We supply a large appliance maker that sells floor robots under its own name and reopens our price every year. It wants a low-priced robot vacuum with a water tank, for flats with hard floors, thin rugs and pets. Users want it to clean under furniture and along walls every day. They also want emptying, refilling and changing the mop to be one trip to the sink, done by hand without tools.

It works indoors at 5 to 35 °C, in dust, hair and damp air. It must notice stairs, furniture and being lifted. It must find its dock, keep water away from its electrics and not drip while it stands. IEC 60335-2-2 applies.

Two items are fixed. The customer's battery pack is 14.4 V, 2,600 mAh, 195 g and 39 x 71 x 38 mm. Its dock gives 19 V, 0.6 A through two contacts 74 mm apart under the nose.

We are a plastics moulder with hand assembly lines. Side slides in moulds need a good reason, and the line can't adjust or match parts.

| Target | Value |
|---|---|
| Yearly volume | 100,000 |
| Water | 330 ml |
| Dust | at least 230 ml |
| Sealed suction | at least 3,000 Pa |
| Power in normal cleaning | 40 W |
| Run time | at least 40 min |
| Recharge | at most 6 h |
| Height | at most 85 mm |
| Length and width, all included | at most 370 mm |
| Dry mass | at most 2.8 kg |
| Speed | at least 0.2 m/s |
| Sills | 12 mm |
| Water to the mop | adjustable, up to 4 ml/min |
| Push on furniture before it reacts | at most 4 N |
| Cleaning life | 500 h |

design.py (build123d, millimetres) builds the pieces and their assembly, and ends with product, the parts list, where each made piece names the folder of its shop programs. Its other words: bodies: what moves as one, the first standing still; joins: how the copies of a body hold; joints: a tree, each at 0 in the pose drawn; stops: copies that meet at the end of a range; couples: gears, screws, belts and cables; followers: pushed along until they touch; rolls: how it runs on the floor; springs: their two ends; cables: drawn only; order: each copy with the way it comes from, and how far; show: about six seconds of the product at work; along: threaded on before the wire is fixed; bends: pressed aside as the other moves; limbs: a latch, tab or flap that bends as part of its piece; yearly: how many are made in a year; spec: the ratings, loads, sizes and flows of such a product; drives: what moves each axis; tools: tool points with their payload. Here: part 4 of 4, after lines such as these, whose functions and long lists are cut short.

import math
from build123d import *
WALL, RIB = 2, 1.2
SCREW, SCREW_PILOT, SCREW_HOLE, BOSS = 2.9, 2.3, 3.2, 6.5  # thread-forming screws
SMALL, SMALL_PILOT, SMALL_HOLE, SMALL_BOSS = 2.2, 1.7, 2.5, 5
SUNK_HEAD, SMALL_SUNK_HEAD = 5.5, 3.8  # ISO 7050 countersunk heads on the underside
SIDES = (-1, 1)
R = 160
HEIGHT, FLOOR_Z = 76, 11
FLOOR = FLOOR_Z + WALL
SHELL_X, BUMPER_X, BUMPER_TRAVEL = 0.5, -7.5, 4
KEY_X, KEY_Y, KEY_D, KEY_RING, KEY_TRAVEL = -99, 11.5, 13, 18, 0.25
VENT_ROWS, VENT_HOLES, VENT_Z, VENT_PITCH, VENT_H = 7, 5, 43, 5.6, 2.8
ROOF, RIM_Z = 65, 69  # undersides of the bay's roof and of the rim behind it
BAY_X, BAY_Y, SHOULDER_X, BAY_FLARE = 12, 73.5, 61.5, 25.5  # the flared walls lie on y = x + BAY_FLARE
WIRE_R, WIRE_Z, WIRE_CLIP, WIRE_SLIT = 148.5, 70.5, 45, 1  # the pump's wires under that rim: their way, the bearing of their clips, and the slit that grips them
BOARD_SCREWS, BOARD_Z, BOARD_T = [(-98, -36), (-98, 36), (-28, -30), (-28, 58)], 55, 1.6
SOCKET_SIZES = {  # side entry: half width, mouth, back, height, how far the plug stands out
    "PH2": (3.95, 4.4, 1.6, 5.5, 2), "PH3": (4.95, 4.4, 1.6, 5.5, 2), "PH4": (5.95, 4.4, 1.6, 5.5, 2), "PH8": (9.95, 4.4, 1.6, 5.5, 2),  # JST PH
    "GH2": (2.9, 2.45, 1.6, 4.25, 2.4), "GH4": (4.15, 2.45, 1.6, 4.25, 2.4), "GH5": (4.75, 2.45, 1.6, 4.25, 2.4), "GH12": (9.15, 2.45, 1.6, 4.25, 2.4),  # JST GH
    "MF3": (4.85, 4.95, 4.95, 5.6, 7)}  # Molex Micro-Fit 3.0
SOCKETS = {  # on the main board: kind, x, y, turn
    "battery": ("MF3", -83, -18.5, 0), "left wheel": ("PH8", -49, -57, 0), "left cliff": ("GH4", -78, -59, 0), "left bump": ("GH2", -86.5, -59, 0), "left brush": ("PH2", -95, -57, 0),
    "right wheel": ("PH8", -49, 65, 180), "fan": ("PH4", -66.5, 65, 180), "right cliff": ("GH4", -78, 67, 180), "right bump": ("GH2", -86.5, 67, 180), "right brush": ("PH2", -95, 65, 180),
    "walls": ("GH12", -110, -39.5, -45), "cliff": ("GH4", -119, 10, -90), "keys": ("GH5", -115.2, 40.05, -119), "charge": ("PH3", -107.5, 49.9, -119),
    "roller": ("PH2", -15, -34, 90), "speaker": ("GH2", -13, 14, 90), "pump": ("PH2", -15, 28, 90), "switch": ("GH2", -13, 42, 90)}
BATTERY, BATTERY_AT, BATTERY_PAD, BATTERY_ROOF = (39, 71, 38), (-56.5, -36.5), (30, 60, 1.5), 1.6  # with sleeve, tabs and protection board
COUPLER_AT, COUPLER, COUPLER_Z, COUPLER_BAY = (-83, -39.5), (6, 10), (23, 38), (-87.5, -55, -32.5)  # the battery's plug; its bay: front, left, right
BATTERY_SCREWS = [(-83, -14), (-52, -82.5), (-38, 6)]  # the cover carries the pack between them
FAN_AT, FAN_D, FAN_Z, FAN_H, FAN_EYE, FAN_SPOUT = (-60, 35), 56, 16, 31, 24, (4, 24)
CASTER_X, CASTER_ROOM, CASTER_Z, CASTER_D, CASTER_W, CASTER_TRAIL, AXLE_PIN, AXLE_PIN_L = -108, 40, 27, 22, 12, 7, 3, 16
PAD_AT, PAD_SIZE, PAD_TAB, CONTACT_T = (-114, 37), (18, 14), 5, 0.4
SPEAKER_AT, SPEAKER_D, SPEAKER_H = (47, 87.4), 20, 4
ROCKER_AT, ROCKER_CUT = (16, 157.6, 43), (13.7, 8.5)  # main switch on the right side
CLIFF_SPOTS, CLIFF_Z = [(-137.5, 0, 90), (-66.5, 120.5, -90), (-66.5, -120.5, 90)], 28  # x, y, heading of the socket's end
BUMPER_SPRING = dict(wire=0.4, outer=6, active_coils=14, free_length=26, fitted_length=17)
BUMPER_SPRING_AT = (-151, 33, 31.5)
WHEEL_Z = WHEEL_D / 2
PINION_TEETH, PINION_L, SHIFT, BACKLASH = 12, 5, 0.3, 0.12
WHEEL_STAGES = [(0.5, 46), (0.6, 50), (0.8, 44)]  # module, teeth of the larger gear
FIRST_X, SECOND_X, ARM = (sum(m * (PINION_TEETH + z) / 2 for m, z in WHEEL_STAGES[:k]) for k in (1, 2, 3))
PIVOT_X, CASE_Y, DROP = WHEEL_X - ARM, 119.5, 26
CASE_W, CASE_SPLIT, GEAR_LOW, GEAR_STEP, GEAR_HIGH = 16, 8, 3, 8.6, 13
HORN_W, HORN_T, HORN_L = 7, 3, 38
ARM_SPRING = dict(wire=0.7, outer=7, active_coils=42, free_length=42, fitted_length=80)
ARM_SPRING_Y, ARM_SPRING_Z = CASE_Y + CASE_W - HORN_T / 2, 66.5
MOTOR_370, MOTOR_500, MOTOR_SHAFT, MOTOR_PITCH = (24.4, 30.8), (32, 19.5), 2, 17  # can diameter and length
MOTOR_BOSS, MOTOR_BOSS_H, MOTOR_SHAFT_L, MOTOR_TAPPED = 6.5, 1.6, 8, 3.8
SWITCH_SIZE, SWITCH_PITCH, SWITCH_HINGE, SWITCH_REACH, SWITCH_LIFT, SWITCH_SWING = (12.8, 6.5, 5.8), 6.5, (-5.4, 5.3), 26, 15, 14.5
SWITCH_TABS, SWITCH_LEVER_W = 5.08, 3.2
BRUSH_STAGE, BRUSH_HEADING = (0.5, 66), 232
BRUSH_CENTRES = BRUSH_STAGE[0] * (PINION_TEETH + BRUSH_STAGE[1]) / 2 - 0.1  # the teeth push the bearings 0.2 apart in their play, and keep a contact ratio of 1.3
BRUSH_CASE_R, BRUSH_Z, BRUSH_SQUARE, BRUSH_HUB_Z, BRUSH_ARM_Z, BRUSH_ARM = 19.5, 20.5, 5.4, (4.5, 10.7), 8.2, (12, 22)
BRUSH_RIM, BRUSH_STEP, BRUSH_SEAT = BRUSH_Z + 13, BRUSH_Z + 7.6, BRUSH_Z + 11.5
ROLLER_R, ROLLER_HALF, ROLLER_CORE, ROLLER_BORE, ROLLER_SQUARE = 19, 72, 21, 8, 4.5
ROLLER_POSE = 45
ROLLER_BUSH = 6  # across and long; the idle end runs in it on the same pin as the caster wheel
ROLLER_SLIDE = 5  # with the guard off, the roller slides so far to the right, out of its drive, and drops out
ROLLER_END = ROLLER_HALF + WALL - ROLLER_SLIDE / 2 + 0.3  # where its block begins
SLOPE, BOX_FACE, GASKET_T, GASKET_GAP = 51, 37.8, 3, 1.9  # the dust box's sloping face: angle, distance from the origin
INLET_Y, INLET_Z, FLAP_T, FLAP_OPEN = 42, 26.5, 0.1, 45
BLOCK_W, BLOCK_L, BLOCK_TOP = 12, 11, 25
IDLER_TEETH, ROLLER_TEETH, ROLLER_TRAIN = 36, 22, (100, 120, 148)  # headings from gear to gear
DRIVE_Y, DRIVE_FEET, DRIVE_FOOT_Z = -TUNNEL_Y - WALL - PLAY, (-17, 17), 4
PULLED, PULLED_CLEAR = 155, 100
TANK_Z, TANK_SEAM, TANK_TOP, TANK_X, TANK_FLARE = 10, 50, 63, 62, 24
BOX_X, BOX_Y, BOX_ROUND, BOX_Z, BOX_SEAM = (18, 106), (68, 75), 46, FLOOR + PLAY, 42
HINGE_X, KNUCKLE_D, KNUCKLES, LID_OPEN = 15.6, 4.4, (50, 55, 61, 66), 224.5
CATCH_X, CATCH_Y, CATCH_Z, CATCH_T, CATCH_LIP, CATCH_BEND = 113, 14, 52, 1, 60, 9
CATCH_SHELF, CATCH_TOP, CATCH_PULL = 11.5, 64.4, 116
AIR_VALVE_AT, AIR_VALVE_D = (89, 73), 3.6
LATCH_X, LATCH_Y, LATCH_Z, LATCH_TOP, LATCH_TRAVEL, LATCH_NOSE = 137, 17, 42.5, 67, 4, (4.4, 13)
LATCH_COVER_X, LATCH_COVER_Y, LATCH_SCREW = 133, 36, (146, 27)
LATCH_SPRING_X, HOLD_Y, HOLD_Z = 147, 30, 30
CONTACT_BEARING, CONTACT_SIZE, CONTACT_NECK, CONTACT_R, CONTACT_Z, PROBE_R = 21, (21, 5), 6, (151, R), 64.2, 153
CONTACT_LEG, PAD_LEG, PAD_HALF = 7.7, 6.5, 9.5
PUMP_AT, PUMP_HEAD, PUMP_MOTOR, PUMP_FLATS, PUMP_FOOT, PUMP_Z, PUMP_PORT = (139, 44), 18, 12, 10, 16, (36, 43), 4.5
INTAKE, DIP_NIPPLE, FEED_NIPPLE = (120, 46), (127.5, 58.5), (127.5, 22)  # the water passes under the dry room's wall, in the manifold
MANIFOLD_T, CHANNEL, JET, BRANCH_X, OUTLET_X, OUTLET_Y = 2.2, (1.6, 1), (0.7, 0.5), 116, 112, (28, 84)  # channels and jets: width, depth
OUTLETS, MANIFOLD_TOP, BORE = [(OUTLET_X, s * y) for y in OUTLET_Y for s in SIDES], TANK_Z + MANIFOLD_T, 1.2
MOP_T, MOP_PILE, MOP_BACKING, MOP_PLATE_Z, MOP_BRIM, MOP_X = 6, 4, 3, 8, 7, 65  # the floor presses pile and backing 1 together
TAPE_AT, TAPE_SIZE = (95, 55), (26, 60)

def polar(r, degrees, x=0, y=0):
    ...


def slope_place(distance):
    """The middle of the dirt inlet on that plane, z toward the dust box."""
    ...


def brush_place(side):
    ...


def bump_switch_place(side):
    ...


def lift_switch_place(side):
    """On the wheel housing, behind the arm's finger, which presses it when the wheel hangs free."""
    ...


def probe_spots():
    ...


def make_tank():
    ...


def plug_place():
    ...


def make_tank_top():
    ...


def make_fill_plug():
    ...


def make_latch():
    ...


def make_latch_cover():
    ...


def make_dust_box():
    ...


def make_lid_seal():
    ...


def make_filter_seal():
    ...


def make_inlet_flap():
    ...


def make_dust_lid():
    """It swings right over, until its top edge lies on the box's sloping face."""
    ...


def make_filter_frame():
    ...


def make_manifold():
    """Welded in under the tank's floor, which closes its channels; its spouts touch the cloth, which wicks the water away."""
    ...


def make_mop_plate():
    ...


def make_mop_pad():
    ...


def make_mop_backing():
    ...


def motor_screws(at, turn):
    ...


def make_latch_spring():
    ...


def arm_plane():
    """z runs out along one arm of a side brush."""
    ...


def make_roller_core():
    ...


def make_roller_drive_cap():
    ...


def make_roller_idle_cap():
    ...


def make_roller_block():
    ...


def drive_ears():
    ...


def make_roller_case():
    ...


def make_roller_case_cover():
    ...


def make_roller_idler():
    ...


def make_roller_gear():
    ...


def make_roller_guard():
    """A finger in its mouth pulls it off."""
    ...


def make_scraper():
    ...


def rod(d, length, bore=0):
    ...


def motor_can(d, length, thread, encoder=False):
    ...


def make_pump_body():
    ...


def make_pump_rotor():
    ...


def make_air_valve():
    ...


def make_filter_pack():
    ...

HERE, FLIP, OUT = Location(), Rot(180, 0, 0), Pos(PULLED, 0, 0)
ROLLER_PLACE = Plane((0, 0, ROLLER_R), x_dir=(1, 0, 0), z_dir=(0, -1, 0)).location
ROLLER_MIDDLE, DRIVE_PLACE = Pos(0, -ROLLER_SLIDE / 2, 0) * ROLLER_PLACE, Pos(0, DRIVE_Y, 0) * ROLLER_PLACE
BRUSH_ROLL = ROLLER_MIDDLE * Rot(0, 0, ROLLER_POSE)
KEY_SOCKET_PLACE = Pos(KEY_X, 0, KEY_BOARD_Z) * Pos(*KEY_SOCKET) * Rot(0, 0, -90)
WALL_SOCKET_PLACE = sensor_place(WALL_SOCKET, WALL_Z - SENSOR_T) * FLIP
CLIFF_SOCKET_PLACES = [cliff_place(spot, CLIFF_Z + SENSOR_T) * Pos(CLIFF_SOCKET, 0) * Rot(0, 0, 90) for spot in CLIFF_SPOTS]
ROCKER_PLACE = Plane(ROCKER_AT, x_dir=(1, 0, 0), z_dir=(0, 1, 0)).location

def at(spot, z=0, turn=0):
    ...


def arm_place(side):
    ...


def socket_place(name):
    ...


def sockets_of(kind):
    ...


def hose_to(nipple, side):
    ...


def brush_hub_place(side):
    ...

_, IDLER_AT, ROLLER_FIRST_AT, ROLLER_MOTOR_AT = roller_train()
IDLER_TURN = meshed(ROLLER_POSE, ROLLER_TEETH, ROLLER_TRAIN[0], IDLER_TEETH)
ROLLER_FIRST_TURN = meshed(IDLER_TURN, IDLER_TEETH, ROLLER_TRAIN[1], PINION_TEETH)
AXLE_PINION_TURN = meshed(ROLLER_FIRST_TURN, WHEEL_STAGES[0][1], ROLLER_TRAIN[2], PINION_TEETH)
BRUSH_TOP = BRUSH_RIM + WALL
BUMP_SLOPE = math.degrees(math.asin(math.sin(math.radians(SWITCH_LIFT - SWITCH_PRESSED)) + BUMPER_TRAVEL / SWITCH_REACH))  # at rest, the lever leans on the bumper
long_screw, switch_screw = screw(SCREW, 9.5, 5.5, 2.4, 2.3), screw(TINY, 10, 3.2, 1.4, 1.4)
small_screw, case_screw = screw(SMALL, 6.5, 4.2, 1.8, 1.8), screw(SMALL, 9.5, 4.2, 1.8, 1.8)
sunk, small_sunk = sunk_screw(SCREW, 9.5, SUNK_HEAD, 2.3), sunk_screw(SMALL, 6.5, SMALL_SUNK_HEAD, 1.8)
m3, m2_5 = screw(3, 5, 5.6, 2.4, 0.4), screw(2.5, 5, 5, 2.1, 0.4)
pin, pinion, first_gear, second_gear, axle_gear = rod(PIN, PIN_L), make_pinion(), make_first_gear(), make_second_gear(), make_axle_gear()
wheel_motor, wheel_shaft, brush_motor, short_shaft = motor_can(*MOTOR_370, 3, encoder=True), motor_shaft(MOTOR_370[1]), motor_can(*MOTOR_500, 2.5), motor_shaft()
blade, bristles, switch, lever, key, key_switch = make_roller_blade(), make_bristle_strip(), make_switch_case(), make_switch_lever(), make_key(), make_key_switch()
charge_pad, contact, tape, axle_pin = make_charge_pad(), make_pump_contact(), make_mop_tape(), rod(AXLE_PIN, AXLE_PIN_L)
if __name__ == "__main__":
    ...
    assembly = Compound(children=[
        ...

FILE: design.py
        *[brush_hub_place(s) * Pos(0, 0, BRUSH_HUB_Z[1] - 4.5) * FLIP * long_screw for s in SIDES],  # Brush screw
        # roller
        BRUSH_ROLL * make_roller_core(),  # Roller core-1
        *[BRUSH_ROLL * Rot(0, 0, turn) * blade for turn in (0, 180)],  # Roller blade
        *[BRUSH_ROLL * Rot(0, 0, turn) * bristles for turn in (90, 270)],  # Bristle strip
        BRUSH_ROLL * Pos(0, 0, ROLLER_HALF) * make_roller_drive_cap(),  # Roller drive cap-1
        BRUSH_ROLL * Pos(0, 0, -ROLLER_HALF) * FLIP * make_roller_idle_cap(),  # Roller idle cap-1
        BRUSH_ROLL * Pos(0, 0, -ROLLER_HALF - WALL - AXLE_PIN_L / 2) * axle_pin,  # Roller pin-1
        ROLLER_PLACE * Pos(0, 0, -ROLLER_END - BLOCK_L) * make_roller_block(),  # Roller block-1
        ROLLER_PLACE * Pos(0, 0, -ROLLER_END - ROLLER_BUSH) * rod(ROLLER_BUSH, ROLLER_BUSH, AXLE_PIN + 0.03),  # Roller bush-1
        HERE * make_roller_guard(),  # Roller guard-1
        ROLLER_MIDDLE * Pos(0, -ROLLER_R) * make_scraper(),  # Scraper-1
        DRIVE_PLACE * make_roller_case(),  # Roller case-1
        DRIVE_PLACE * make_roller_case_cover(),  # Roller case cover-1
        *[DRIVE_PLACE * at(ear, CASE_SPLIT + 2.5) * case_screw for ear in drive_ears()],  # Case screw
        *[Pos(x, DRIVE_Y - DRIVE_FOOT_Z, FLOOR_Z) * FLIP * sunk for x in DRIVE_FEET],  # Foot screw
        DRIVE_PLACE * at(ROLLER_MOTOR_AT, 0, ROLLER_TRAIN[2] + 90) * motor_can(*MOTOR_370, 3),  # Roller motor-1
        DRIVE_PLACE * at(ROLLER_MOTOR_AT) * short_shaft,  # Roller motor shaft-1

        *[DRIVE_PLACE * at(spot, WALL) * m3 for spot in motor_screws(ROLLER_MOTOR_AT, ROLLER_TRAIN[2] + 90)],  # Motor screw
        DRIVE_PLACE * at(ROLLER_MOTOR_AT, GEAR_LOW, AXLE_PINION_TURN) * pinion,  # Pinion-5
        *[DRIVE_PLACE * at(spot, 1) * pin for spot in (IDLER_AT, ROLLER_FIRST_AT)],  # Gear pin
        DRIVE_PLACE * at(ROLLER_FIRST_AT, 0, ROLLER_FIRST_TURN) * first_gear,  # First gear-3
        DRIVE_PLACE * at(IDLER_AT, 0, IDLER_TURN) * make_roller_idler(),  # Roller idler-1
        DRIVE_PLACE * Rot(0, 0, ROLLER_POSE) * make_roller_gear(),  # Roller gear-1
        # cartridge
        OUT * make_tank(),  # Tank-1
        OUT * make_tank_top(),  # Tank top-1
        OUT * plug_place() * make_fill_plug(),  # Fill plug-1
        OUT * at(AIR_VALVE_AT) * make_air_valve(),  # Air valve-1
        OUT * make_manifold(),  # Manifold-1
        OUT * at(PUMP_AT) * make_pump_body(),  # Pump-1
        OUT * at(PUMP_AT) * make_pump_rotor(),  # Pump rotor-1
        OUT * hose_to(DIP_NIPPLE, 1),  # Dip hose-1
        OUT * hose_to(FEED_NIPPLE, -1),  # Feed hose-1
        *[OUT * at((0, 0), CONTACT_Z, s * CONTACT_BEARING) * contact for s in SIDES],  # Pump contact
        OUT * make_latch(),  # Latch-1
        OUT * Pos(LATCH_SPRING_X, 0, HOLD_Z + WALL) * make_latch_spring(),  # Latch spring-1
        OUT * make_latch_cover(),  # Latch cover-1
        *[OUT * Pos(LATCH_SCREW[0], s * LATCH_SCREW[1], TANK_TOP - WALL + 1.1) * small_screw for s in SIDES],  # Latch screw
        OUT * make_dust_box(),  # Dust box-1
        OUT * slope_place(BOX_FACE + WALL) * make_inlet_flap(),  # Inlet flap-1
        OUT * make_lid_seal(),  # Lid seal-1
        OUT * make_dust_lid(),  # Dust lid-1
        *[OUT * Pos(HINGE_X, s * (KNUCKLES[0] + 1), BOX_SEAM) * Rot(-90 * s, 0, 0) * pin for s in SIDES],  # Hinge pin
        OUT * make_filter_pack(),  # Filter pack-1
        OUT * make_filter_frame(),  # Filter frame-1
        OUT * make_filter_seal(),  # Filter seal-1
        OUT * make_mop_plate(),  # Mop plate-1
        *[OUT * Pos(TAPE_AT[0], s * TAPE_AT[1], MOP_T) * tape for s in SIDES],  # Mop tape
        OUT * Pos(0, 0, MOP_T - MOP_BACKING) * make_mop_backing(),  # Mop backing-1
        OUT * make_mop_pad(),  # Mop pad-1
    ])


# ---------------------------------------------------------------- product
BLACK, BLUE, SMOKE, WHITE = "#101012 plastic", "#1e8fe8 clear plastic", "#7b828a clear plastic", "white plastic"
UP, DOWN, AHEAD, ASTERN = [0, 0, 1], [0, 0, -1], [-1, 0, 0], [1, 0, 0]
HANDS = [(1, "left", -1), (2, "right", 1)]  # number of the copy, name, side


def made(material, finish, *names, **more):
    return {name: {"folder": name.lower().replace(" ", "_"), "material": material, "finish": finish, **more} for name in names}


def bought(what, *names, **more):
    return {name: {"bought": what, **more} for name in names}


def motor(what, name, grams, thread, pitch, shaft_grams=0.35):
    tapped = [{"male": False, "d": thread, "pitch": pitch, "from": [*spot, 0], "to": [*spot, -MOTOR_TAPPED]} for spot in motor_screws((0, 0), 0)]
    return bought(what, name, material="steel", finish="zinc steel", grams=grams, threads=tapped) | bought(what, name + " shaft", material="steel", finish="steel", grams=shaft_grams)


def sunk_screws(d, length, head, pitch, grams, *names):
    thread = {"male": True, "d": d, "pitch": -pitch, "from": [0, 0, (d - head) / 2], "to": [0, 0, -length]}
    return bought(f"countersunk tapping screw ISO 7050 ST{d} x {length}", *names, material="steel", finish="zinc steel", grams=grams, threads=[thread])


def copies(name, first, last=None):
    return [f"{name}-{k}" for k in (range(first, last + 1) if last else range(1, first + 1))]


def point(place, *local):
    return list((place * Pos(*local)).position)


def hinge(name, on, place, axis, **more):
    return {"name": name, "type": "hinge", "on": on, "moves": name, "at": list(place), "axis": axis, **more}


def slide(name, on, place, axis, span, **more):
    return {"name": name, "type": "slide", "on": on, "moves": name, "at": list(place), "axis": axis, "range": span, **more}


def geared(follows, drive, ratio, *between):
    return {"follows": follows, "drive": drive, "ratio": -ratio, "between": list(between)}


def put(names, way=None, travel=20, **more):
    return {"put": names if isinstance(names, list) else [names], **({"from": way, "travel": travel} if way else {}), **more}


def group(name, *steps):
    return {"group": name, "steps": list(steps)}


MICROSWITCH, TACT, ROCKER = "subminiature microswitch with long lever 26, 13 x 6, 3 A", "tact switch PTS645, surface mount, 4.3 high, 1.6 N", "miniature rocker switch KCD11, 1-pole, 3 A"
BLOWER, PUMP, PROBE = "brushless suction motor with centrifugal fan and driver, 14.4 V 25 W, 30000 rpm, 3500 Pa", "micro peristaltic pump with sealed gear motor, 12 V 0.1 A, 5 ml/min", "spring-loaded ball contact pin 3.5 x 8.5, 2 A"
SOCKET_NAMES = {"PH2": "Two-way socket", "PH3": "Three-way socket", "PH4": "Four-way socket", "PH8": "Eight-way socket", "MF3": "Battery socket", "GH2": "Switch socket", "GH4": "Sensor socket", "GH5": "Keypad socket", "GH12": "Wall socket"}
PIECES = {
    **made("ABS", BLACK, "Chassis", "Top shell", "Lid", "Duct", "Battery cover", "Bumper", "Bumper strip", "Left wheel housing", "Right wheel housing",
           "Wheel hub", "Brush lid", "Roller core", "Roller guard", "Wall hood"),
    **made("ABS", "chrome", "Trim"),
    **made("PC", WHITE, "Light guide"),
    **made("PC", BLACK, "Key"),
    **made("PC", "#26262c plastic", "Bumper window"),
    **made("acetal (POM)", WHITE, "Pinion", "Second gear", "Brush gear", "Roller idler", "Caster wheel", "Roller block"),
    **made("PA6", "#e6dfc8 plastic", "First gear", "Axle gear", "Brush idler", "Roller gear"),
    **made("PA6", BLACK, "Caster fork", "Brush case", "Roller drive cap", "Roller idle cap"),
    **made("acetal (POM)", BLACK, "Latch", "Gear case", "Left gear cover", "Right gear cover", "Roller case", "Roller case cover"),
    **made("TPU", "dark grey rubber", "Tyre", "Brush hub"),
    **made("TPE", "dark grey rubber", "Roller blade"),
    **made("rubber EPDM", "black rubber", "Fan mount", "Scraper"),
    **made("foam", "black foam", "Fan gasket", "Roof gasket", "Inlet gasket", "Battery pad", "Arm cushion"),
    **made("ABS", BLUE, "Tank", "Tank top", "Manifold", "Latch cover", "Mop plate"),
    **made("ABS", SMOKE, "Dust box", "Dust lid"),
    **made("ABS", "#8d9298 plastic", "Filter frame"),
    **made("PET", "clear", "Inlet flap", flexible=True),
    **made("PET", "clear", "Cliff window"),
    **made("silicone", "#f6c653 rubber", "Fill plug"),
    **made("fabric", "#dfe3ef fabric", "Mop pad", "Mop backing", "Mop tape"),
    **made("brass C260", "nickel", "Charge pad", "Pump contact"),
    **made("stainless steel 304", "stainless steel", "Arm spring", "Bumper spring", "Latch spring"),
    **made("FR4", "green", "Main board", "Key board", "Cliff board", "Wall board"),
    **bought("TAPPING 2.9x9.5", "Shell screw", "Wheel screw", "Caster screw", "Brush case screw", "Brush screw", "Board screw"),
    **bought("TAPPING 2.2x9.5", "Case screw", "Wall screw"),
    **bought("TAPPING 2.2x6.5", "Cliff screw", "Latch screw", "Key board screw"),
    **sunk_screws(SCREW, 9.5, SUNK_HEAD, 1.1, 0.4, "Housing screw", "Foot screw", "Battery screw"),
    **sunk_screws(SMALL, 6.5, SMALL_SUNK_HEAD, 0.8, 0.15, "Strip screw"),
    **bought("TAPPING 1.7x10", "Switch screw"),
    **bought("ISO7045 M3x5", "Motor screw"),  # this and the next with a thread-locking patch
    **bought("ISO7045 M2.5x5", "Brush motor screw"),
    **bought("ISO2338 2x14", "Gear pin"),
    **bought("knurled hinge pin 2 x 14", "Hinge pin", material="stainless steel 304", finish="stainless steel", grams=0.34),
    **bought("knurled axle pin 3 x 16", "Caster pin", "Roller pin", material="stainless steel 304", finish="stainless steel", grams=0.9),
    **bought("large washer M3, 3.2 x 9 x 0.8", "Caster washer", material="steel", finish="zinc steel", grams=0.35),
    **bought("sintered bronze bush 8 x 12 x 6", "Axle bush", material="sintered bronze", finish="bronze", grams=2.5),
    **bought("sintered bronze bush 3 x 6 x 6", "Roller bush", material="sintered bronze", finish="bronze", grams=0.85),
    **bought("self-adhesive rubber buffer 10 x 4", "Buffer", material="rubber", finish="black rubber", grams=0.4),
    **motor("brushed DC motor 370 with knurled shaft and Hall encoder, 12 V 0.35 A, 5600 rpm, 4.5 mN m", "Wheel motor", 54, 3, 0.5, shaft_grams=2),
    **motor("brushed DC motor 370 with knurled shaft and PTC stall protector, 12 V 0.8 A, 9500 rpm, 7 mN m", "Roller motor", 51, 3, 0.5),
    **motor("brushed DC motor 500 with knurled shaft and PTC stall protector, 12 V 0.1 A, 5600 rpm, 1.3 mN m", "Brush motor", 45, 2.5, 0.45),
    **bought(BLOWER, "Fan casing", material="pbt", finish=BLACK, grams=105),
    **bought(BLOWER, "Fan impeller", material="pbt", finish="grey plastic", grams=15),
    **bought(PUMP, "Pump", material="pom", finish=WHITE, grams=13),
    **bought(PUMP, "Pump rotor", material="pom", finish=WHITE, grams=1),
    **bought("lithium-ion battery pack, 4 x 18650 in series, 14.4 V 2600 mAh, with protection board and thermistor", "Battery", finish="blue plastic", grams=195),
    **bought("wire-to-wire connector, panel socket with latching plug, 3 ways, 8.5 A", "Battery plug", material="pa66", finish=WHITE, grams=1.8),
    **bought(MICROSWITCH, "Bump switch", "Lift switch", material="pbt", finish=BLACK, grams=0.5),
    **bought(MICROSWITCH, "Bump lever", "Lift lever", material="stainless steel 301", finish="stainless steel", grams=0.2),
    **bought(TACT, "Key switch", material="pa6", finish=BLACK, grams=0.25),
    **bought(TACT, "Key plunger", material="pom", finish="grey plastic", grams=0.03),
    **bought(ROCKER, "Main switch", material="pa66", finish=BLACK, grams=1.4),
    **bought(ROCKER, "Rocker", material="pa66", finish=BLACK, grams=0.5),
    **bought(PROBE, "Contact barrel", "Contact tip", material="brass", finish="gold", grams=0.18),
    **bought("loudspeaker 20 x 4, 8 ohm, 0.5 W", "Speaker", material="steel", finish="zinc steel", grams=2.5),
    **bought("JST PH socket with plug, side entry, 2 ways, 2 A", "Two-way socket", material="pa66", finish=WHITE, grams=0.4),
    **bought("JST PH socket with plug, side entry, 3 ways, 2 A", "Three-way socket", material="pa66", finish=WHITE, grams=0.5),
    **bought("JST PH socket with plug, side entry, 4 ways, 2 A", "Four-way socket", material="pa66", finish=WHITE, grams=0.6),
    **bought("JST PH socket with plug, side entry, 8 ways, 2 A", "Eight-way socket", material="pa66", finish=WHITE, grams=1.1),
    **bought("Molex Micro-Fit 3.0 socket with latching plug, side entry, 3 ways, 8.5 A", "Battery socket", material="pa66", finish=BLACK, grams=1.5),
    **bought("JST GH socket with latching plug, side entry, 2 ways, 1 A", "Switch socket", material="pa66", finish=WHITE, grams=0.15),
    **bought("JST GH socket with latching plug, side entry, 4 ways, 1 A", "Sensor socket", material="pa66", finish=WHITE, grams=0.25),
    **bought("JST GH socket with latching plug, side entry, 5 ways, 1 A", "Keypad socket", material="pa66", finish=WHITE, grams=0.3),
    **bought("JST GH socket with latching plug, side entry, 12 ways, 1 A", "Wall socket", material="pa66", finish=WHITE, grams=0.55),
    **bought("nylon bristle tuft, 60 long", "Tuft", material="nylon bristle", finish=BLACK, grams=0.3),
    **bought("nylon strip brush with its tufts in a V, 144 long", "Bristle strip", material="nylon bristle", finish=BLACK, grams=3),
    **bought("silicone hose 2 x 4", "Dip hose", "Feed hose", material="silicone", finish="white rubber", grams=0.7),
    **bought("silicone duckbill valve 4", "Air valve", material="silicone", finish="#7fbdf0 rubber", grams=0.1),
    **bought("pleated HEPA filter pack with fleece, 103 x 56 x 11", "Filter pack", material="felt", finish="white fabric", grams=7),
    **bought("EPDM sponge cord 1.5 x 2, joined to a ring", "Lid seal", "Filter seal", material="foam", finish="grey foam", grams=0.3),
}

CARTRIDGE = ["Tank-1", "Tank top-1", "Fill plug-1", "Air valve-1", "Manifold-1", "Pump-1", "Dip hose-1", "Feed hose-1", *copies("Pump contact", 2), "Latch spring-1", "Latch cover-1",
             *copies("Latch screw", 2), "Dust box-1", "Lid seal-1", "Inlet flap-1", *copies("Hinge pin", 2), "Mop plate-1", *copies("Mop tape", 2), "Mop backing-1", "Mop pad-1"]
SOCKET_COPIES = [copy for kind, name in SOCKET_NAMES.items() for copy in copies(name, len(sockets_of(kind)))]  # those on the main board
CLIFF_SOCKETS, KEYPAD_SOCKET = copies("Sensor socket", 4, 6), "Keypad socket-2"
bodies = {
    "frame": ["Chassis-1"],
    "bumper": ["Bumper-1", "Bumper window-1", "Bumper strip-1", *copies("Strip screw", 6), *copies("Bumper spring", 2)],
    "caster": ["Caster fork-1", "Caster pin-1", "Caster washer-1", "Caster screw-1"],
    "caster wheel": ["Caster wheel-1"],
    "roller": ["Roller core-1", *copies("Roller blade", 2), *copies("Bristle strip", 2), "Roller drive cap-1", "Roller idle cap-1", "Roller pin-1", "Roller gear-1"],
    "roller idler": ["Roller idler-1"],
    "roller first gear": ["First gear-3"],
    "roller rotor": ["Roller motor shaft-1", "Pinion-5"],
    "fan": ["Fan impeller-1"],
    "rocker": ["Rocker-1"],
    "cartridge": CARTRIDGE,
    "latch": ["Latch-1"],
    "dust lid": ["Dust lid-1", "Filter pack-1", "Filter frame-1", "Filter seal-1"],
    "pump": ["Pump rotor-1"],
}
joins = [
    ["Lid-1", "Top shell-1", "glue"], ["Trim-1", "Lid-1", "glue"], ["Light guide-1", "Lid-1", "glue"], ["Bumper window-1", "Bumper-1", "glue"], ["Speaker-1", "Chassis-1", "glue"],
    ["Roof gasket-1", "Top shell-1", "glue"], ["Inlet gasket-1", "Chassis-1", "glue"], ["Fan gasket-1", "Fan casing-1", "glue"], ["Lid seal-1", "Dust box-1", "glue"],
    ["Inlet flap-1", "Dust box-1", "glue"],  # along its upper edge
    ["Filter pack-1", "Filter frame-1", "glue"], ["Filter seal-1", "Filter frame-1", "glue"], ["Roller drive cap-1", "Roller core-1", "glue"], ["Roller idle cap-1", "Roller core-1", "glue"],
    ["Main switch-1", "Top shell-1", "snap"], ["Battery plug-1", "Chassis-1", "snap"], ["Roller guard-1", "Chassis-1", "snap"], ["Mop plate-1", "Tank-1", "snap"],
    ["Fan mount-1", "Chassis-1", "press"], ["Fan casing-1", "Fan mount-1", "press"], ["Caster pin-1", "Caster fork-1", "press"], ["Pinion-5", "Roller motor shaft-1", "press"],
    ["Fill plug-1", "Tank top-1", "press"], ["Air valve-1", "Tank top-1", "press"], ["Filter seal-1", "Dust lid-1", "press"],
    ["Roller pin-1", "Roller idle cap-1", "press"], ["Roller bush-1", "Roller block-1", "press"], ["Scraper-1", "Roller guard-1", "glue"], ["Battery pad-1", "Battery cover-1", "glue"],
    *([hose_copy, end, "press"] for hose_copy in ("Dip hose-1", "Feed hose-1") for end in ("Pump-1", "Tank-1")), ["Mop pad-1", "Mop backing-1", "sew"],
    ["Duct-1", "Top shell-1", "weld"], ["Tank top-1", "Tank-1", "weld"], ["Manifold-1", "Tank-1", "weld"], ["Dust box-1", "Tank-1", "weld"],  # ultrasonic
    *([name, "Main board-1", "solder"] for name in SOCKET_COPIES), [KEYPAD_SOCKET, "Key board-1", "solder"], ["Wall socket-2", "Wall board-1", "solder"],
    *([name, pcb, "solder"] for name, pcb in zip(CLIFF_SOCKETS, copies("Cliff board", 3))), *([name, "Chassis-1", "glue"] for name in copies("Cliff window", 3)),
]
ACROSS = [0, -1, 0]  # a wheel that turns this way drives forward
joints = [
    slide("bumper", "frame", (-R, 0, VENT_Z), ASTERN, [0, BUMPER_TRAVEL]),  # a knock at one side also swings it 1 degree about the other peg
    hinge("caster", "frame", (CASTER_X, 0, CASTER_Z), UP),
    hinge("caster wheel", "caster", (CASTER_X + CASTER_TRAIL, 0, CASTER_D / 2), ACROSS),
    hinge("roller", "frame", (0, 0, ROLLER_R), ACROSS),
    hinge("roller idler", "frame", point(DRIVE_PLACE, *IDLER_AT, CASE_SPLIT), ACROSS),
    hinge("roller first gear", "frame", point(DRIVE_PLACE, *ROLLER_FIRST_AT, CASE_SPLIT), ACROSS),
    hinge("roller rotor", "frame", point(DRIVE_PLACE, *ROLLER_MOTOR_AT, 0), ACROSS),
    hinge("fan", "frame", (*FAN_AT, FAN_Z + 10), UP),
    hinge("rocker", "frame", point(ROCKER_PLACE, 0, 0, 0.75), DOWN, range=[-22, 0], holds_by=["Main switch-1", "Rocker-1"]),
    slide("cartridge", "frame", (SHOULDER_X, 0, BOX_SEAM), ASTERN, [-PULLED, PULLED_CLEAR], comes_out=True, after={"latch": LATCH_TRAVEL}),
    slide("latch", "cartridge", point(OUT, LATCH_SPRING_X, 0, LATCH_Z), DOWN, [0, LATCH_TRAVEL]),
    hinge("dust lid", "cartridge", point(OUT, HINGE_X, 0, BOX_SEAM), ACROSS, range=[0, LID_OPEN], after={"cartridge": PULLED_CLEAR, "lid catch": CATCH_BEND}, holds_by="hand", lifted=True),
    hinge("pump", "cartridge", point(OUT, *PUMP_AT, PUMP_Z[0]), UP),
]
stops = [
    {"joint": "bumper", "at": 0, "between": ["Bumper strip-1", "Chassis-1"]}, {"joint": "bumper", "at": BUMPER_TRAVEL, "between": ["Bumper-1", "Chassis-1"]},
    {"joint": "latch", "at": 0, "between": ["Latch-1", "Latch cover-1"]}, {"joint": "latch", "at": LATCH_TRAVEL, "between": ["Latch-1", "Tank-1"]},
    {"joint": "dust lid", "at": 0, "between": ["Dust lid-1", "Dust box-1"]}, {"joint": "dust lid", "at": LID_OPEN, "between": ["Dust lid-1", "Dust box-1"]},
]
FIRST_RATIO, SECOND_RATIO, THIRD_RATIO, BRUSH_RATIO = (teeth / PINION_TEETH for _, teeth in (*WHEEL_STAGES, BRUSH_STAGE))
couples = [
    geared("roller idler", "roller", ROLLER_TEETH / IDLER_TEETH, "Roller idler-1", "Roller gear-1"),
    geared("roller first gear", "roller idler", IDLER_TEETH / PINION_TEETH, "First gear-3", "Roller idler-1"),
    geared("roller rotor", "roller first gear", FIRST_RATIO, "Pinion-5", "First gear-3"),
]
drives = [  # motor torque x ratio x 0.9 a stage; the roller's peak is that of its driver's 1.8 A limit
    {"joint": "roller", "by": ["Roller motor-1", "Roller motor shaft-1"], "rated": 0.036, "peak": 0.08, "speed": 6900},
    {"joint": "fan", "by": ["Fan casing-1", "Fan impeller-1"], "rated": 0.005, "peak": 0.009, "speed": 180000},
    {"joint": "pump", "by": ["Pump-1", "Pump rotor-1"], "rated": 0.01, "peak": 0.03, "speed": 360},
]
springs = [{"copy": "Latch spring-1", "from": ["cartridge", point(OUT, LATCH_SPRING_X, 0, HOLD_Z + WALL)], "to": ["latch", point(OUT, LATCH_SPRING_X, 0, LATCH_Z)]}]
followers, wheel_modules, housings, brush_drives, side_brushes = [], [], [], [], []

for n, hand, s in HANDS:
    arm, wheel, brush, cover, housing = f"{hand} arm", f"{hand} wheel", f"{hand} brush", f"{hand.title()} gear cover-1", f"{hand.title()} wheel housing-1"
    outboard, inboard, place = [0, s, 0], [0, -s, 0], arm_place(s)
    pins, motor_bolts, case_bolts = copies("Gear pin", 2 * n - 1, 2 * n), copies("Motor screw", 2 * n - 1, 2 * n), copies("Case screw", 3 * n - 2, 3 * n)
    tufts = copies("Tuft", 3 * n - 2, 3 * n)
    bodies |= {
        arm: [f"Gear case-{n}", cover, f"Wheel motor-{n}", f"Axle bush-{n}", *pins, *motor_bolts, *case_bolts],
        wheel: [f"Axle gear-{n}", f"Wheel hub-{n}", f"Tyre-{n}", f"Wheel screw-{n}"],
        f"{hand} second gear": [f"Second gear-{n}"],
        f"{hand} first gear": [f"First gear-{n}"],
        f"{hand} rotor": [f"Wheel motor shaft-{n}", f"Pinion-{n}"],
        brush: [f"Brush gear-{n}", f"Brush hub-{n}", f"Brush screw-{n}", *tufts],
        f"{hand} brush idler": [f"Brush idler-{n}"],
        f"{hand} brush rotor": [f"Brush motor shaft-{n}", f"Pinion-{n + 2}"],
        f"{hand} lift lever": [f"Lift lever-{n}"],
        f"{hand} bump lever": [f"Bump lever-{n}"],
        f"{hand} key": [f"Key-{n}", f"Key plunger-{n}"],
        f"{hand} contact": [f"Contact tip-{n}"],
    }
    joins += [
        [f"Pinion-{n}", f"Wheel motor shaft-{n}", "press"], [f"Pinion-{n + 2}", f"Brush motor shaft-{n}", "press"], [f"Axle bush-{n}", f"Gear case-{n}", "press"],
        [f"Tyre-{n}", f"Wheel hub-{n}", "overmould"], *([f"Brush hub-{n}", tuft_copy, "overmould"] for tuft_copy in tufts),
        [f"Contact barrel-{n}", "Top shell-1", "glue"], [f"Key switch-{n}", "Key board-1", "solder"], [f"Key-{n}", f"Key plunger-{n}", "rests"],
        [f"Charge pad-{n}", "Chassis-1", "snap"], [f"Pump contact-{n}", "Tank top-1", "snap"], [f"Hinge pin-{n}", "Dust box-1", "press"],
        [f"Bumper spring-{n}", "Bumper-1", "press"], [f"Buffer-{n}", "Chassis-1", "glue"], [f"Arm cushion-{n}", housing, "glue"],
        [f"Mop tape-{n}", "Mop plate-1", "glue"], [f"Mop tape-{n}", "Mop backing-1", "sew"],
    ]
    joints += [
        hinge(arm, "frame", point(place, 0, 0, 0), [0, 1, 0], range=[0, DROP], lifted=True),
        hinge(wheel, arm, point(place, ARM, 0, 0), ACROSS),
        hinge(f"{hand} second gear", arm, point(place, SECOND_X, 0, CASE_SPLIT), ACROSS),
        hinge(f"{hand} first gear", arm, point(place, FIRST_X, 0, CASE_SPLIT), ACROSS),
        hinge(f"{hand} rotor", arm, point(place, 0, 0, 0), ACROSS),
        hinge(brush, "frame", point(brush_place(s), 0, 0, FLOOR), [0, 0, s]),
        hinge(f"{hand} brush idler", "frame", point(brush_place(s), BRUSH_CENTRES, 0, BRUSH_STEP), [0, 0, s]),
        hinge(f"{hand} brush rotor", "frame", point(brush_place(s), 0, 0, BRUSH_TOP), [0, 0, s]),
        hinge(f"{hand} lift lever", "frame", point(lift_switch_place(s), *SWITCH_HINGE, SWITCH_SIZE[2] / 2), [0, 0, s], range=[-SWITCH_SWING, 0]),
        hinge(f"{hand} bump lever", "frame", point(bump_switch_place(s), *SWITCH_HINGE, SWITCH_SIZE[2] / 2), [0, 0, s], range=[SWITCH_LIFT - SWITCH_SWING - BUMP_SLOPE, 0]),
        slide(f"{hand} key", "frame", (KEY_X, s * KEY_Y, HEIGHT), DOWN, [0, KEY_TRAVEL]),
        slide(f"{hand} contact", "frame", (*probe_spots()[n - 1], ROOF), UP, [0, 1.5]),
    ]
    stops += [{"joint": arm, "at": angle, "between": [cover, housing]} for angle in (0, DROP)]
    couples += [
        geared(f"{hand} second gear", wheel, THIRD_RATIO, f"Second gear-{n}", f"Axle gear-{n}"),
        geared(f"{hand} first gear", f"{hand} second gear", SECOND_RATIO, f"First gear-{n}", f"Second gear-{n}"),
        geared(f"{hand} rotor", f"{hand} first gear", FIRST_RATIO, f"Pinion-{n}", f"First gear-{n}"),
        geared(f"{hand} brush idler", brush, BRUSH_RATIO, f"Brush idler-{n}", f"Brush gear-{n}"),
        geared(f"{hand} brush rotor", f"{hand} brush idler", BRUSH_RATIO, f"Pinion-{n + 2}", f"Brush idler-{n}"),
    ]
    followers += [
        {"joint": f"{hand} lift lever", "between": [f"Lift lever-{n}", cover], "toward": 1},
        {"joint": f"{hand} bump lever", "between": [f"Bump lever-{n}", "Bumper-1"], "toward": 1},
        {"joint": f"{hand} contact", "between": [f"Contact tip-{n}", f"Pump contact-{n}"], "toward": -1},
    ]
    drives += [
        {"joint": wheel, "by": [f"Wheel motor-{n}", f"Wheel motor shaft-{n}"], "rated": 0.19, "peak": 0.7, "speed": 480},
        {"joint": brush, "by": [f"Brush motor-{n}", f"Brush motor shaft-{n}"], "rated": 0.03, "peak": 0.13, "speed": 960},
    ]
    horn, (bx, by, bz) = PIVOT_X + HORN_W / 2, BUMPER_SPRING_AT
    springs += [
        {"copy": f"Arm spring-{n}", "from": [arm, [horn, s * ARM_SPRING_Y, ARM_SPRING_Z]], "to": ["frame", [horn + ARM_SPRING["fitted_length"], s * ARM_SPRING_Y, ARM_SPRING_Z]]},
        {"copy": f"Bumper spring-{n}", "from": ["bumper", [bx, s * by, bz]], "to": ["frame", [bx + BUMPER_SPRING["fitted_length"], s * by, bz]]},
    ]
    wheel_modules += [
        group(f"{hand} drive", put(f"Gear case-{n}"), put(f"Axle bush-{n}", inboard, 10), put([f"Wheel motor-{n}", f"Wheel motor shaft-{n}"], inboard, 32),
              put(f"Pinion-{n}", outboard), put(motor_bolts, outboard), put(pins, outboard), put(f"First gear-{n}", outboard), put(f"Axle gear-{n}", outboard, 30),
              put(f"Second gear-{n}", outboard), put(cover, outboard), put(case_bolts, outboard),
              group(f"{hand} tyred hub", put(f"Wheel hub-{n}"), put(f"Tyre-{n}", inboard)), put(f"@{hand} tyred hub", inboard), put(f"Wheel screw-{n}", inboard)),
        put(f"@{hand} drive", UP, 70),
    ]
    housings += [group(f"{hand} well", put(housing), put(f"Arm cushion-{n}", DOWN, 50)), put(f"@{hand} well", UP, 60), put(copies("Housing screw", 3 * n - 2, 3 * n), DOWN), put([f"Lift switch-{n}", f"Lift lever-{n}"], UP, 12),
                 put(f"Switch screw-{n + 2}", UP), put(f"Arm spring-{n}", UP, 12)]
    brush_drives += [
        group(f"{hand} brush drive", put(f"Brush case-{n}"), put(f"Gear pin-{n + 4}", UP), put(f"Brush gear-{n}", UP), put(f"Brush idler-{n}", UP),
              group(f"{hand} brush head", put(f"Brush lid-{n}"), put([f"Brush motor-{n}", f"Brush motor shaft-{n}"], UP), put(f"Pinion-{n + 2}", DOWN), put(copies("Brush motor screw", 2 * n - 1, 2 * n), DOWN)),
              put(f"@{hand} brush head", UP)),
        put(f"@{hand} brush drive", UP, 60), put(copies("Brush case screw", 2 * n - 1, 2 * n), UP),
    ]
    arms = [list(Plane(brush_hub_place(s) * Rot(0, 0, 120 * k) * arm_plane().location).z_dir) for k in range(3)]
    side_brushes += [group(f"{hand} sweeper", put(f"Brush hub-{n}"), *(put(copy, way) for copy, way in zip(tufts, arms))), put(f"@{hand} sweeper", DOWN), put(f"Brush screw-{n}", DOWN)]

LEFT, RIGHT = [0, -1, 0], [0, 1, 0]
OFF_SLOPE = [math.sin(math.radians(SLOPE)), 0, math.cos(math.radians(SLOPE))]
order = [
    put("Chassis-1"),
    group("swivel", put("Caster fork-1"), put("Caster wheel-1", DOWN, 25), put("Caster pin-1", RIGHT, 30)), put("@swivel", DOWN, 30), put("Caster washer-1", UP), put("Caster screw-1", UP),
    put(copies("Charge pad", 2), DOWN), put("Battery plug-1", DOWN, 40), put(copies("Buffer", 2), AHEAD), put("Speaker-1", UP, 60), put("Inlet gasket-1", OFF_SLOPE, 40),
    *brush_drives, *wheel_modules,
    group("roller drive", put("Roller case-1"), put(["Roller motor-1", "Roller motor shaft-1"], RIGHT), put("Pinion-5", LEFT), put(copies("Motor screw", 5, 6), LEFT), put(copies("Gear pin", 7, 8), LEFT),
          put("First gear-3", LEFT), put("Roller gear-1", LEFT), put("Roller idler-1", LEFT), put("Roller case cover-1", LEFT), put(copies("Case screw", 7, 9), LEFT)),
    put("@roller drive", UP, 70), put(copies("Foot screw", 2), DOWN), *housings,
    *(step for n, name in enumerate(CLIFF_SOCKETS, 1) for step in (group(f"cliff sensor {n}", put(f"Cliff board-{n}"), put(name, UP, 10)), put(f"@cliff sensor {n}", UP, 40))),
    put(copies("Cliff screw", 3), UP), put(copies("Cliff window", 3), DOWN),
    put("Fan mount-1", UP, 50), put(["Fan casing-1", "Fan impeller-1"], UP, 50), put("Fan gasket-1", UP),
    group("controller", put("Main board-1"), put(SOCKET_COPIES, UP, 10)), put("@controller", UP), put(copies("Board screw", 4), UP),
    group("upper body", put("Top shell-1"), put("Duct-1", UP), put("Roof gasket-1", DOWN), put(["Main switch-1", "Rocker-1"], RIGHT),
          group("keypad", put("Key board-1"), put(KEYPAD_SOCKET, UP, 10), *(put([f"Key switch-{n}", f"Key plunger-{n}"], UP, 10) for n in (1, 2))), put("@keypad", DOWN), put(copies("Key board screw", 2), DOWN),
          *(put([f"Bump switch-{n}", f"Bump lever-{n}"], DOWN) for n in (1, 2)), put(copies("Switch screw", 2), DOWN),
          group("wall sensors", put("Wall board-1"), put("Wall socket-2", DOWN, 10)), put("@wall sensors", DOWN), put(copies("Wall hood", 5), DOWN), put(copies("Wall screw", 5), DOWN),
          *(put([f"Contact barrel-{n}", f"Contact tip-{n}"], DOWN) for n in (1, 2))),
    put("@upper body", UP, 70), put(copies("Shell screw", 6), DOWN, 60), put(copies("Key", 2), UP),
    group("face", put("Lid-1"), put("Trim-1", UP), put("Light guide-1", DOWN)), put("@face", UP),
    group("front", put("Bumper-1"), put("Bumper window-1", AHEAD, 140), put(copies("Bumper spring", 2), ASTERN)), put("@front", AHEAD, 160), put("Bumper strip-1", DOWN), put(copies("Strip screw", 6), DOWN),
    put("Battery-1", DOWN, 45), group("padded cover", put("Battery cover-1"), put("Battery pad-1", UP)), put("@padded cover", DOWN), put(copies("Battery screw", len(BATTERY_SCREWS)), DOWN), *side_brushes,
    group("brush roll", put("Roller core-1"), put(copies("Roller blade", 2) + copies("Bristle strip", 2), RIGHT, 155), put("Roller drive cap-1", LEFT), put("Roller idle cap-1", RIGHT),
          put("Roller pin-1", RIGHT), group("roller bearing", put("Roller block-1"), put("Roller bush-1", LEFT)), put("@roller bearing", RIGHT)),
    put("@brush roll", path=[[0, ROLLER_SLIDE, 0], [0, 0, -40]]),
    group("mouth", put("Roller guard-1"), put("Scraper-1", path=[[-10, 0, 0], [0, 0, -25]])), put("@mouth", DOWN, 30),
    group("tank and box", put("Tank-1"), put("Manifold-1", DOWN), put(["Pump-1", "Pump rotor-1"], UP, 45), put(["Dip hose-1", "Feed hose-1"], UP, 45), put("Dust box-1", UP, 45),
          put("Inlet flap-1", UP, 30), put("Lid seal-1", UP), group("wired top", put("Tank top-1"), put(copies("Pump contact", 2), UP)), put("@wired top", UP), put("Air valve-1", UP), put("Fill plug-1", UP),
          put("Latch spring-1", UP, 40), put("Latch-1", UP, 30), put("Latch cover-1", UP), put(copies("Latch screw", 2), UP),
          put("Dust lid-1", UP, 30), put("Hinge pin-1", LEFT), put("Hinge pin-2", RIGHT),
          group("filter", put("Filter frame-1"), put("Filter pack-1", DOWN), put("Filter seal-1", DOWN)), put("@filter", UP),
          group("cloth", put("Mop pad-1"), put("Mop backing-1", UP), put(copies("Mop tape", 2), UP)), put("Mop plate-1", DOWN), put("@cloth", DOWN)),
    put("@tank and box", ASTERN, 40),
]

RED, DARK = "red plastic", "black plastic"


def lead(d, colour, *way, body="frame", ends_on=None):
    """A wire along straight runs, bent to a little over three diameters at each corner."""
    way = [Vector(p) for p in way]
    runs = [(b - a).normalized() for a, b in zip(way, way[1:])]
    through = [(way[0], runs[0])]
    for corner, before, after in zip(way[1:], runs, runs[1:]):
        short = max(3.3 * d * math.tan(math.radians(before.get_angle(after) / 2)), d)
        through += [(corner - before * short, before), (corner + after * short, after)]
    stations = [[body, list(p), list(heading)] for p, heading in through]
    return {"d": d, "finish": colour, "through": stations + [[ends_on or body, list(way[-1]), list(runs[-1])]]}


def twin(d, *way, apart=(1, 1, 1), **more):
    """Out and back: two leads side by side. To a board, each is a twisted pair."""
    shift = Vector(apart) * (d + 0.1) / 2
    return [lead(d, colour, *(Vector(p) + shift * s for p in way), **more) for s, colour in zip(SIDES, (RED, DARK))]


def out_of(kind, place, beside, run):
    """From a plug, so far beside its middle, straight out."""
    _, mouth, _, high, stands_out = SOCKET_SIZES[kind]
    return [point(place, beside, -mouth - stands_out - out, high / 2) for out in (0, run)]


def plug(name, beside, run):
    return out_of(SOCKETS[name][0], socket_place(name), beside, run)


def outboard_from(name, astern, y):
    """From a plug that looks left or right, straight out to this y."""
    start = plug(name, -astern if SOCKETS[name][3] else astern, 0)[0]
    return start, (start[0], y, start[2])


def level(spot, z):
    return spot[0], spot[1], z


def onto(place, *heights):
    return [(*tuple(place.position)[:2], z) for z in heights]


def rim(r, z, *bearings):
    return [(*polar(r, a), z) for a in bearings]


def to_probe(side):
    """A pump wire's way on its own side: over the bay's wall and through its clip to its sprung pin, clear of the latch's track."""
    clip = Rot(0, 0, WIRE_CLIP) * Pos(WIRE_R, 0, WIRE_Z)
    way = (55, 94, PH_Z), (84, 121, 69), *(point(clip, 0, run) for run in (6, -6)), *rim(WIRE_R, WIRE_Z, 32), *rim(PROBE_R, 69.5, 25, CONTACT_BEARING + 0.65)
    return [(x, side * y, z) for x, y, z in way]


#   14.4 V, 2.8 A in normal cleaning, 3.4 A with all drives at rating and 7.8 A with every motor at its limit: from the battery (18 AWG, plug and socket 8.5 A), through an 8 A fuse and a P-MOSFET that the main switch turns on; it cuts all drives.
#   19 V, 0.6 A: from the dock's pads (one wire each) through a blocking diode to a CN3704 charger, which needs no controller, so it wakes a flat pack: trickle, 0.6 A, then 16.8 V within 1 %.
#     It charges only while the pack's thermistor (third wire) reads 0 to 45 C.
#   3.3 V, 0.7 A: from a step-down converter, for controller, gyro, radio, speaker and the key and sensor boards.
# Drivers and inputs; the controller pulses the 12 V motors to hold their voltage, and resistors keep the gates low until it runs.
#   wheel motors and roller: one DRV8870 bridge each, which its shunt limits to 1.5 A and 1.8 A (plugs 2 A); the roller's shunt goes to an analogue input, and a jammed roller is backed out
#   Hall encoders of the wheels: timer inputs, which report a stall; five wires a wheel, two to the roller
#   fan, 1.8 A: its own driver, on the 14.4 V rail, with speed and tacho lines; four wires
#   side brushes, 0.45 A stalled: one low-side MOSFET with a freewheel diode each, and a shunt to an analogue input; two wires
#   pump, 0.3 A stalled: a high-side MOSFET behind a resettable fuse, so its two sprung pins are dead unless it runs; they reach the tank once it is in its bay
#     Its plus (red, way 1) is the left pin and contact; the switch can't reverse it.
#   lift and bump switches, keys: pulled-up inputs; speaker: one MOSFET
#   cliff and wall sensors: analogue inputs, their emitters on one MOSFET; four wires to each cliff board, twelve to the wall board
#   four 38 kHz receivers on the wall board find the dock's beacon, the two in the nose either side of a shield: digital inputs
# Each lead ends in a keyed plug and stays within chassis or upper body; battery, dock pads and keys each have a plug that fits no other socket.
tab = 0.36 * MOTOR_370[0]
roller_tabs = [DRIVE_PLACE * at(ROLLER_MOTOR_AT, 0, ROLLER_TRAIN[2] + 90) * Pos(0, s * tab, -MOTOR_370[1] - 1.8) for s in SIDES]
pad_tabs = [Pos(PAD_AT[0] + PAD_SIZE[0] / 2 + 0.3, s * PAD_AT[1]) for s in SIDES]
pad_top, (lead_x, lead_y), (pump_x, pump_y) = FLOOR_Z - CONTACT_T + PAD_LEG, COUPLER_AT, PUMP_AT
coupler_top, slack_y, pack_x = COUPLER_Z[1] + WALL + 4.1, COUPLER_BAY[1] + 2.5, BATTERY_AT[0] - BATTERY[0] / 2
legs = [point(OUT * Rot(0, 0, s * CONTACT_BEARING), CONTACT_R[0] - CONTACT_T / 2, 0, CONTACT_Z - CONTACT_LEG) for s in SIDES]

(rocker_x, _, rocker_z), (speaker_x, speaker_y), fan_x = ROCKER_AT, SPEAKER_AT, SOCKETS["fan"][1]
PH_Z, GH_Z = (BOARD_Z + BOARD_T + SOCKET_SIZES[kind][3] / 2 for kind in ("PH2", "GH2"))
keys_out, cliff_out, dock_out = plug("keys", 0, 4.5), plug("cliff", 0, 5), [plug("charge", 1 + s, 6 + s) for s in SIDES]
keys_in, walls_in = out_of("GH5", KEY_SOCKET_PLACE, 0, 5)[::-1], out_of("GH12", WALL_SOCKET_PLACE, 0, 5)[::-1]
cliffs_in = [out_of("GH4", place, 0, 5)[::-1] for place in CLIFF_SOCKET_PLACES]
cables = [
    *(lead(d, colour, *outboard_from("battery", 3 * k, lead_y - 2.5 * k), (lead_x + k, lead_y - 2.5 * k, coupler_top)) for k, d, colour in ((-1, 1.8, DARK), (0, 1, WHITE), (1, 1.8, RED))),
    *twin(1.8, (lead_x, lead_y, COUPLER_Z[0]), (lead_x, lead_y, 16), (lead_x, slack_y, 16), (lead_x, slack_y, 33), (pack_x, slack_y, 33), apart=(-1.1, 0, 1)),
    lead(1, WHITE, (lead_x, lead_y - 3, COUPLER_Z[0]), (lead_x, lead_y - 3, 19.5), (lead_x, slack_y + 3, 19.5), (lead_x, slack_y + 3, 27), (pack_x, slack_y + 3, 27)),
    *twin(1.3, *outboard_from("fan", 2, 76.5), (fan_x + 2, 76.5, 28), (fan_x + 2, FAN_AT[1] + 27.6, 28), apart=(-1, 0, 0)),
    lead(1.1, RED, *plug("roller", -1, 5), (-3.6, -46.6, 52), roller_tabs[1].position),
    lead(1.1, DARK, *plug("roller", 1, 7.5), (-1.1, -46.6, 62), roller_tabs[0].position),
    *twin(1, *plug("speaker", 0, 13.5), (5.4, speaker_y, GH_Z), (speaker_x - 6.5, speaker_y, GH_Z), (speaker_x - 6.5, speaker_y, FLOOR + 2.4), apart=(-1, 1.2, 0)),
    lead(1, RED, *plug("switch", 0.6, 4), (-4.2, 84, GH_Z), (-51, 98, 69.5), (-51, 142, 69.5), (-19, 144, 69.5), (-19, 144, rocker_z), (rocker_x - 0.4, 144, rocker_z)),
    lead(1, DARK, *plug("switch", -0.6, 5.5), (-2.7, 85.5, GH_Z), (-49.5, 99.5, 69.5), (-49.5, 140.5, 69.5), (-17, 142.5, 69.5), (-17, 144, 51), (rocker_x + 5, 144, 51), (rocker_x + 5, 144, rocker_z + 1.4)),
    lead(1.1, RED, *plug("pump", -1, 8), (-0.6, 17, 63), (7.5, -20, PH_Z), (7.5, -94, PH_Z), *to_probe(-1)),
    lead(1.1, DARK, *plug("pump", 1, 8), (-0.6, 94, PH_Z), *to_probe(1)),
    lead(1.1, RED, *dock_out[0], level(dock_out[0][1], 44), *onto(pad_tabs[1], 44, pad_top)),
    lead(1.1, DARK, *dock_out[1], level(dock_out[1][1], 48), (-110, 20, 48), *onto(pad_tabs[0], 48, pad_top)),
    *twin(1, *keys_out, level(keys_out[1], keys_in[0][2]), *keys_in, apart=(0.6, 1, 0.9)),
    *twin(1, *cliff_out, level(cliff_out[1], 43), (CLIFF_SPOTS[0][0], 12, 43), level(cliffs_in[0][0], 43), *cliffs_in[0], apart=(0.8, 0.8, 0.8)),
    *twin(1.5, *plug("walls", 0, 6), *walls_in, apart=(0, 0, 1)),
    lead(1.1, DARK, legs[1], level(legs[1], 52), point(OUT, pump_x + 3, 57, 44), point(OUT, pump_x + 3, 57, 26), point(OUT, *polar(PUMP_MOTOR / 2, 77, *PUMP_AT), 26), body="cartridge"),
    lead(1.1, RED, legs[0], level(legs[0], 45), point(OUT, 131, -40, 26), point(OUT, 131, pump_y - 8, 26), point(OUT, *polar(PUMP_MOTOR / 2, 225, *PUMP_AT), 26), body="cartridge"),
]
for n, hand, s in HANDS:
    near_tab, far_tab = (point(brush_place(s), e * 0.36 * MOTOR_500[0], 0, BRUSH_TOP + MOTOR_500[1] + 2.3) for e in (1, -1))
    encoder_y, encoder_z, cliff_in = s * (CASE_Y - MOTOR_370[1] - 4.6), WHEEL_Z + 8.6, cliffs_in[1 + (s < 0)]
    wheel_out = outboard_from(f"{hand} wheel", -6, encoder_y) if s < 0 else (*plug(f"{hand} wheel", -6, 6.5), (-55, encoder_y, 50))  # from ways 1 and 2
    cables += [
        *twin(1.5, *wheel_out, (-55, encoder_y, encoder_z), (PIVOT_X - 5, encoder_y, encoder_z), apart=(1, s, 1), ends_on=f"{hand} arm"),
        lead(1.1, RED, *outboard_from(f"{hand} brush", -1, s * 75), near_tab),
        lead(1.1, DARK, *outboard_from(f"{hand} brush", 1, s * 83), far_tab),
        *twin(1, *outboard_from(f"{hand} cliff", 0, s * 88), level(cliff_in[0], GH_Z), *cliff_in, apart=(1.2, 0, 0.3)),
    ]
    for k, colour in enumerate((RED, DARK)):  # to the switches' end and middle terminals
        lift, bump = (Vector(point(place, (k - 1) * SWITCH_TABS, -5, SWITCH_SIZE[2] / 2)) for place in (lift_switch_place(s), bump_switch_place(s)))
        lane = s * (97.8 - 1.4 * k)
        to_lift = [(lift.X + 4, lane, lift.Z), (lift.X + 4, lift.Y, lift.Z), lift] if k else [(lift.X - 1, lane, lift.Z), lift - Vector(1, s * 0.3)]
        start, turn = outboard_from(f"{hand} bump", 0.6 - 1.2 * k, s * 87)
        cables += [
            lead(1, colour, *plug(f"{hand} wheel", 6 + s * (1 - 2 * k), 5), (SOCKETS[f"{hand} wheel"][1] + 2 * k, lane, PH_Z), *to_lift),  # from ways 7 and 8
            lead(1, colour, start, turn, level(turn, bump.Z + 0.5), (turn[0], bump.Y, bump.Z), bump),
        ]

product = {
    "name": "Robot vacuum and mop with water tank",
    "yearly": 100000,
    "pieces": PIECES,
    "bodies": bodies,
    "joins": joins,
    "joints": joints,
    "stops": stops,
    "couples": couples,
    "followers": followers,
    "springs": springs,
    "bends": [[name, "Bumper-1"] for name in copies("Buffer", 2)],
    "drives": drives,
    "tools": [{"on": "Tank-1", "at": point(OUT, BOX_X[1], 0, BOX_SEAM), "payload_kg": 0.33}],  # the water
    "limbs": [
        {"name": "lid catch", "of": "Dust lid-1", "box": [[CATCH_X - 1, -CATCH_Y - 1, CATCH_Z + CATCH_T + 0.1], [CATCH_PULL + 1, CATCH_Y + 1, CATCH_TOP + 1]], "at": point(OUT, CATCH_X + CATCH_T / 2, 0, CATCH_Z + CATCH_T), "axis": ACROSS, "range": [0, CATCH_BEND]},
        {"name": "flap", "of": "Inlet flap-1", "box": [[-9, -BOX_Y[0], -1], [10, BOX_Y[0], 2]], "at": point(OUT * slope_place(BOX_FACE + WALL), -9, 0, FLAP_T / 2), "axis": ACROSS, "range": [0, FLAP_OPEN]},
    ],
    "rolls": {"along": AHEAD, "wheels": [["left wheel", "Tyre-1"], ["right wheel", "Tyre-2"], ["caster wheel", "Caster wheel-1"]]},
    "cables": cables,
    "order": order,
    "show": [
        {"move": {"latch": LATCH_TRAVEL}, "seconds": 0.3},
        {"move": {"cartridge": -PULLED}, "seconds": 1.3},
        {"move": {"latch": 0}, "seconds": 0.3},
        {"move": {"roll": 450, "left brush": 1080, "right brush": 1080, "roller": 2160, "fan": 3600, "pump": 360, "flap": FLAP_OPEN}, "seconds": 3, "steady": True},
        {"move": {"bumper": BUMPER_TRAVEL}, "seconds": 0.3},
        {"move": {"roll": 300, "bumper": 0, "caster": 180}, "seconds": 1},
    ],
    "spec": {
        "grams": 2400,
        "volts": 14.4,
        "watts": 40,
        "flows": [{"of": "water", "bar": 0.05, "in": point(OUT, *INTAKE, MANIFOLD_TOP + 1), "out": point(OUT, *OUTLETS[0], MOP_T + 1), "bore": JET[1]}],
    },
}
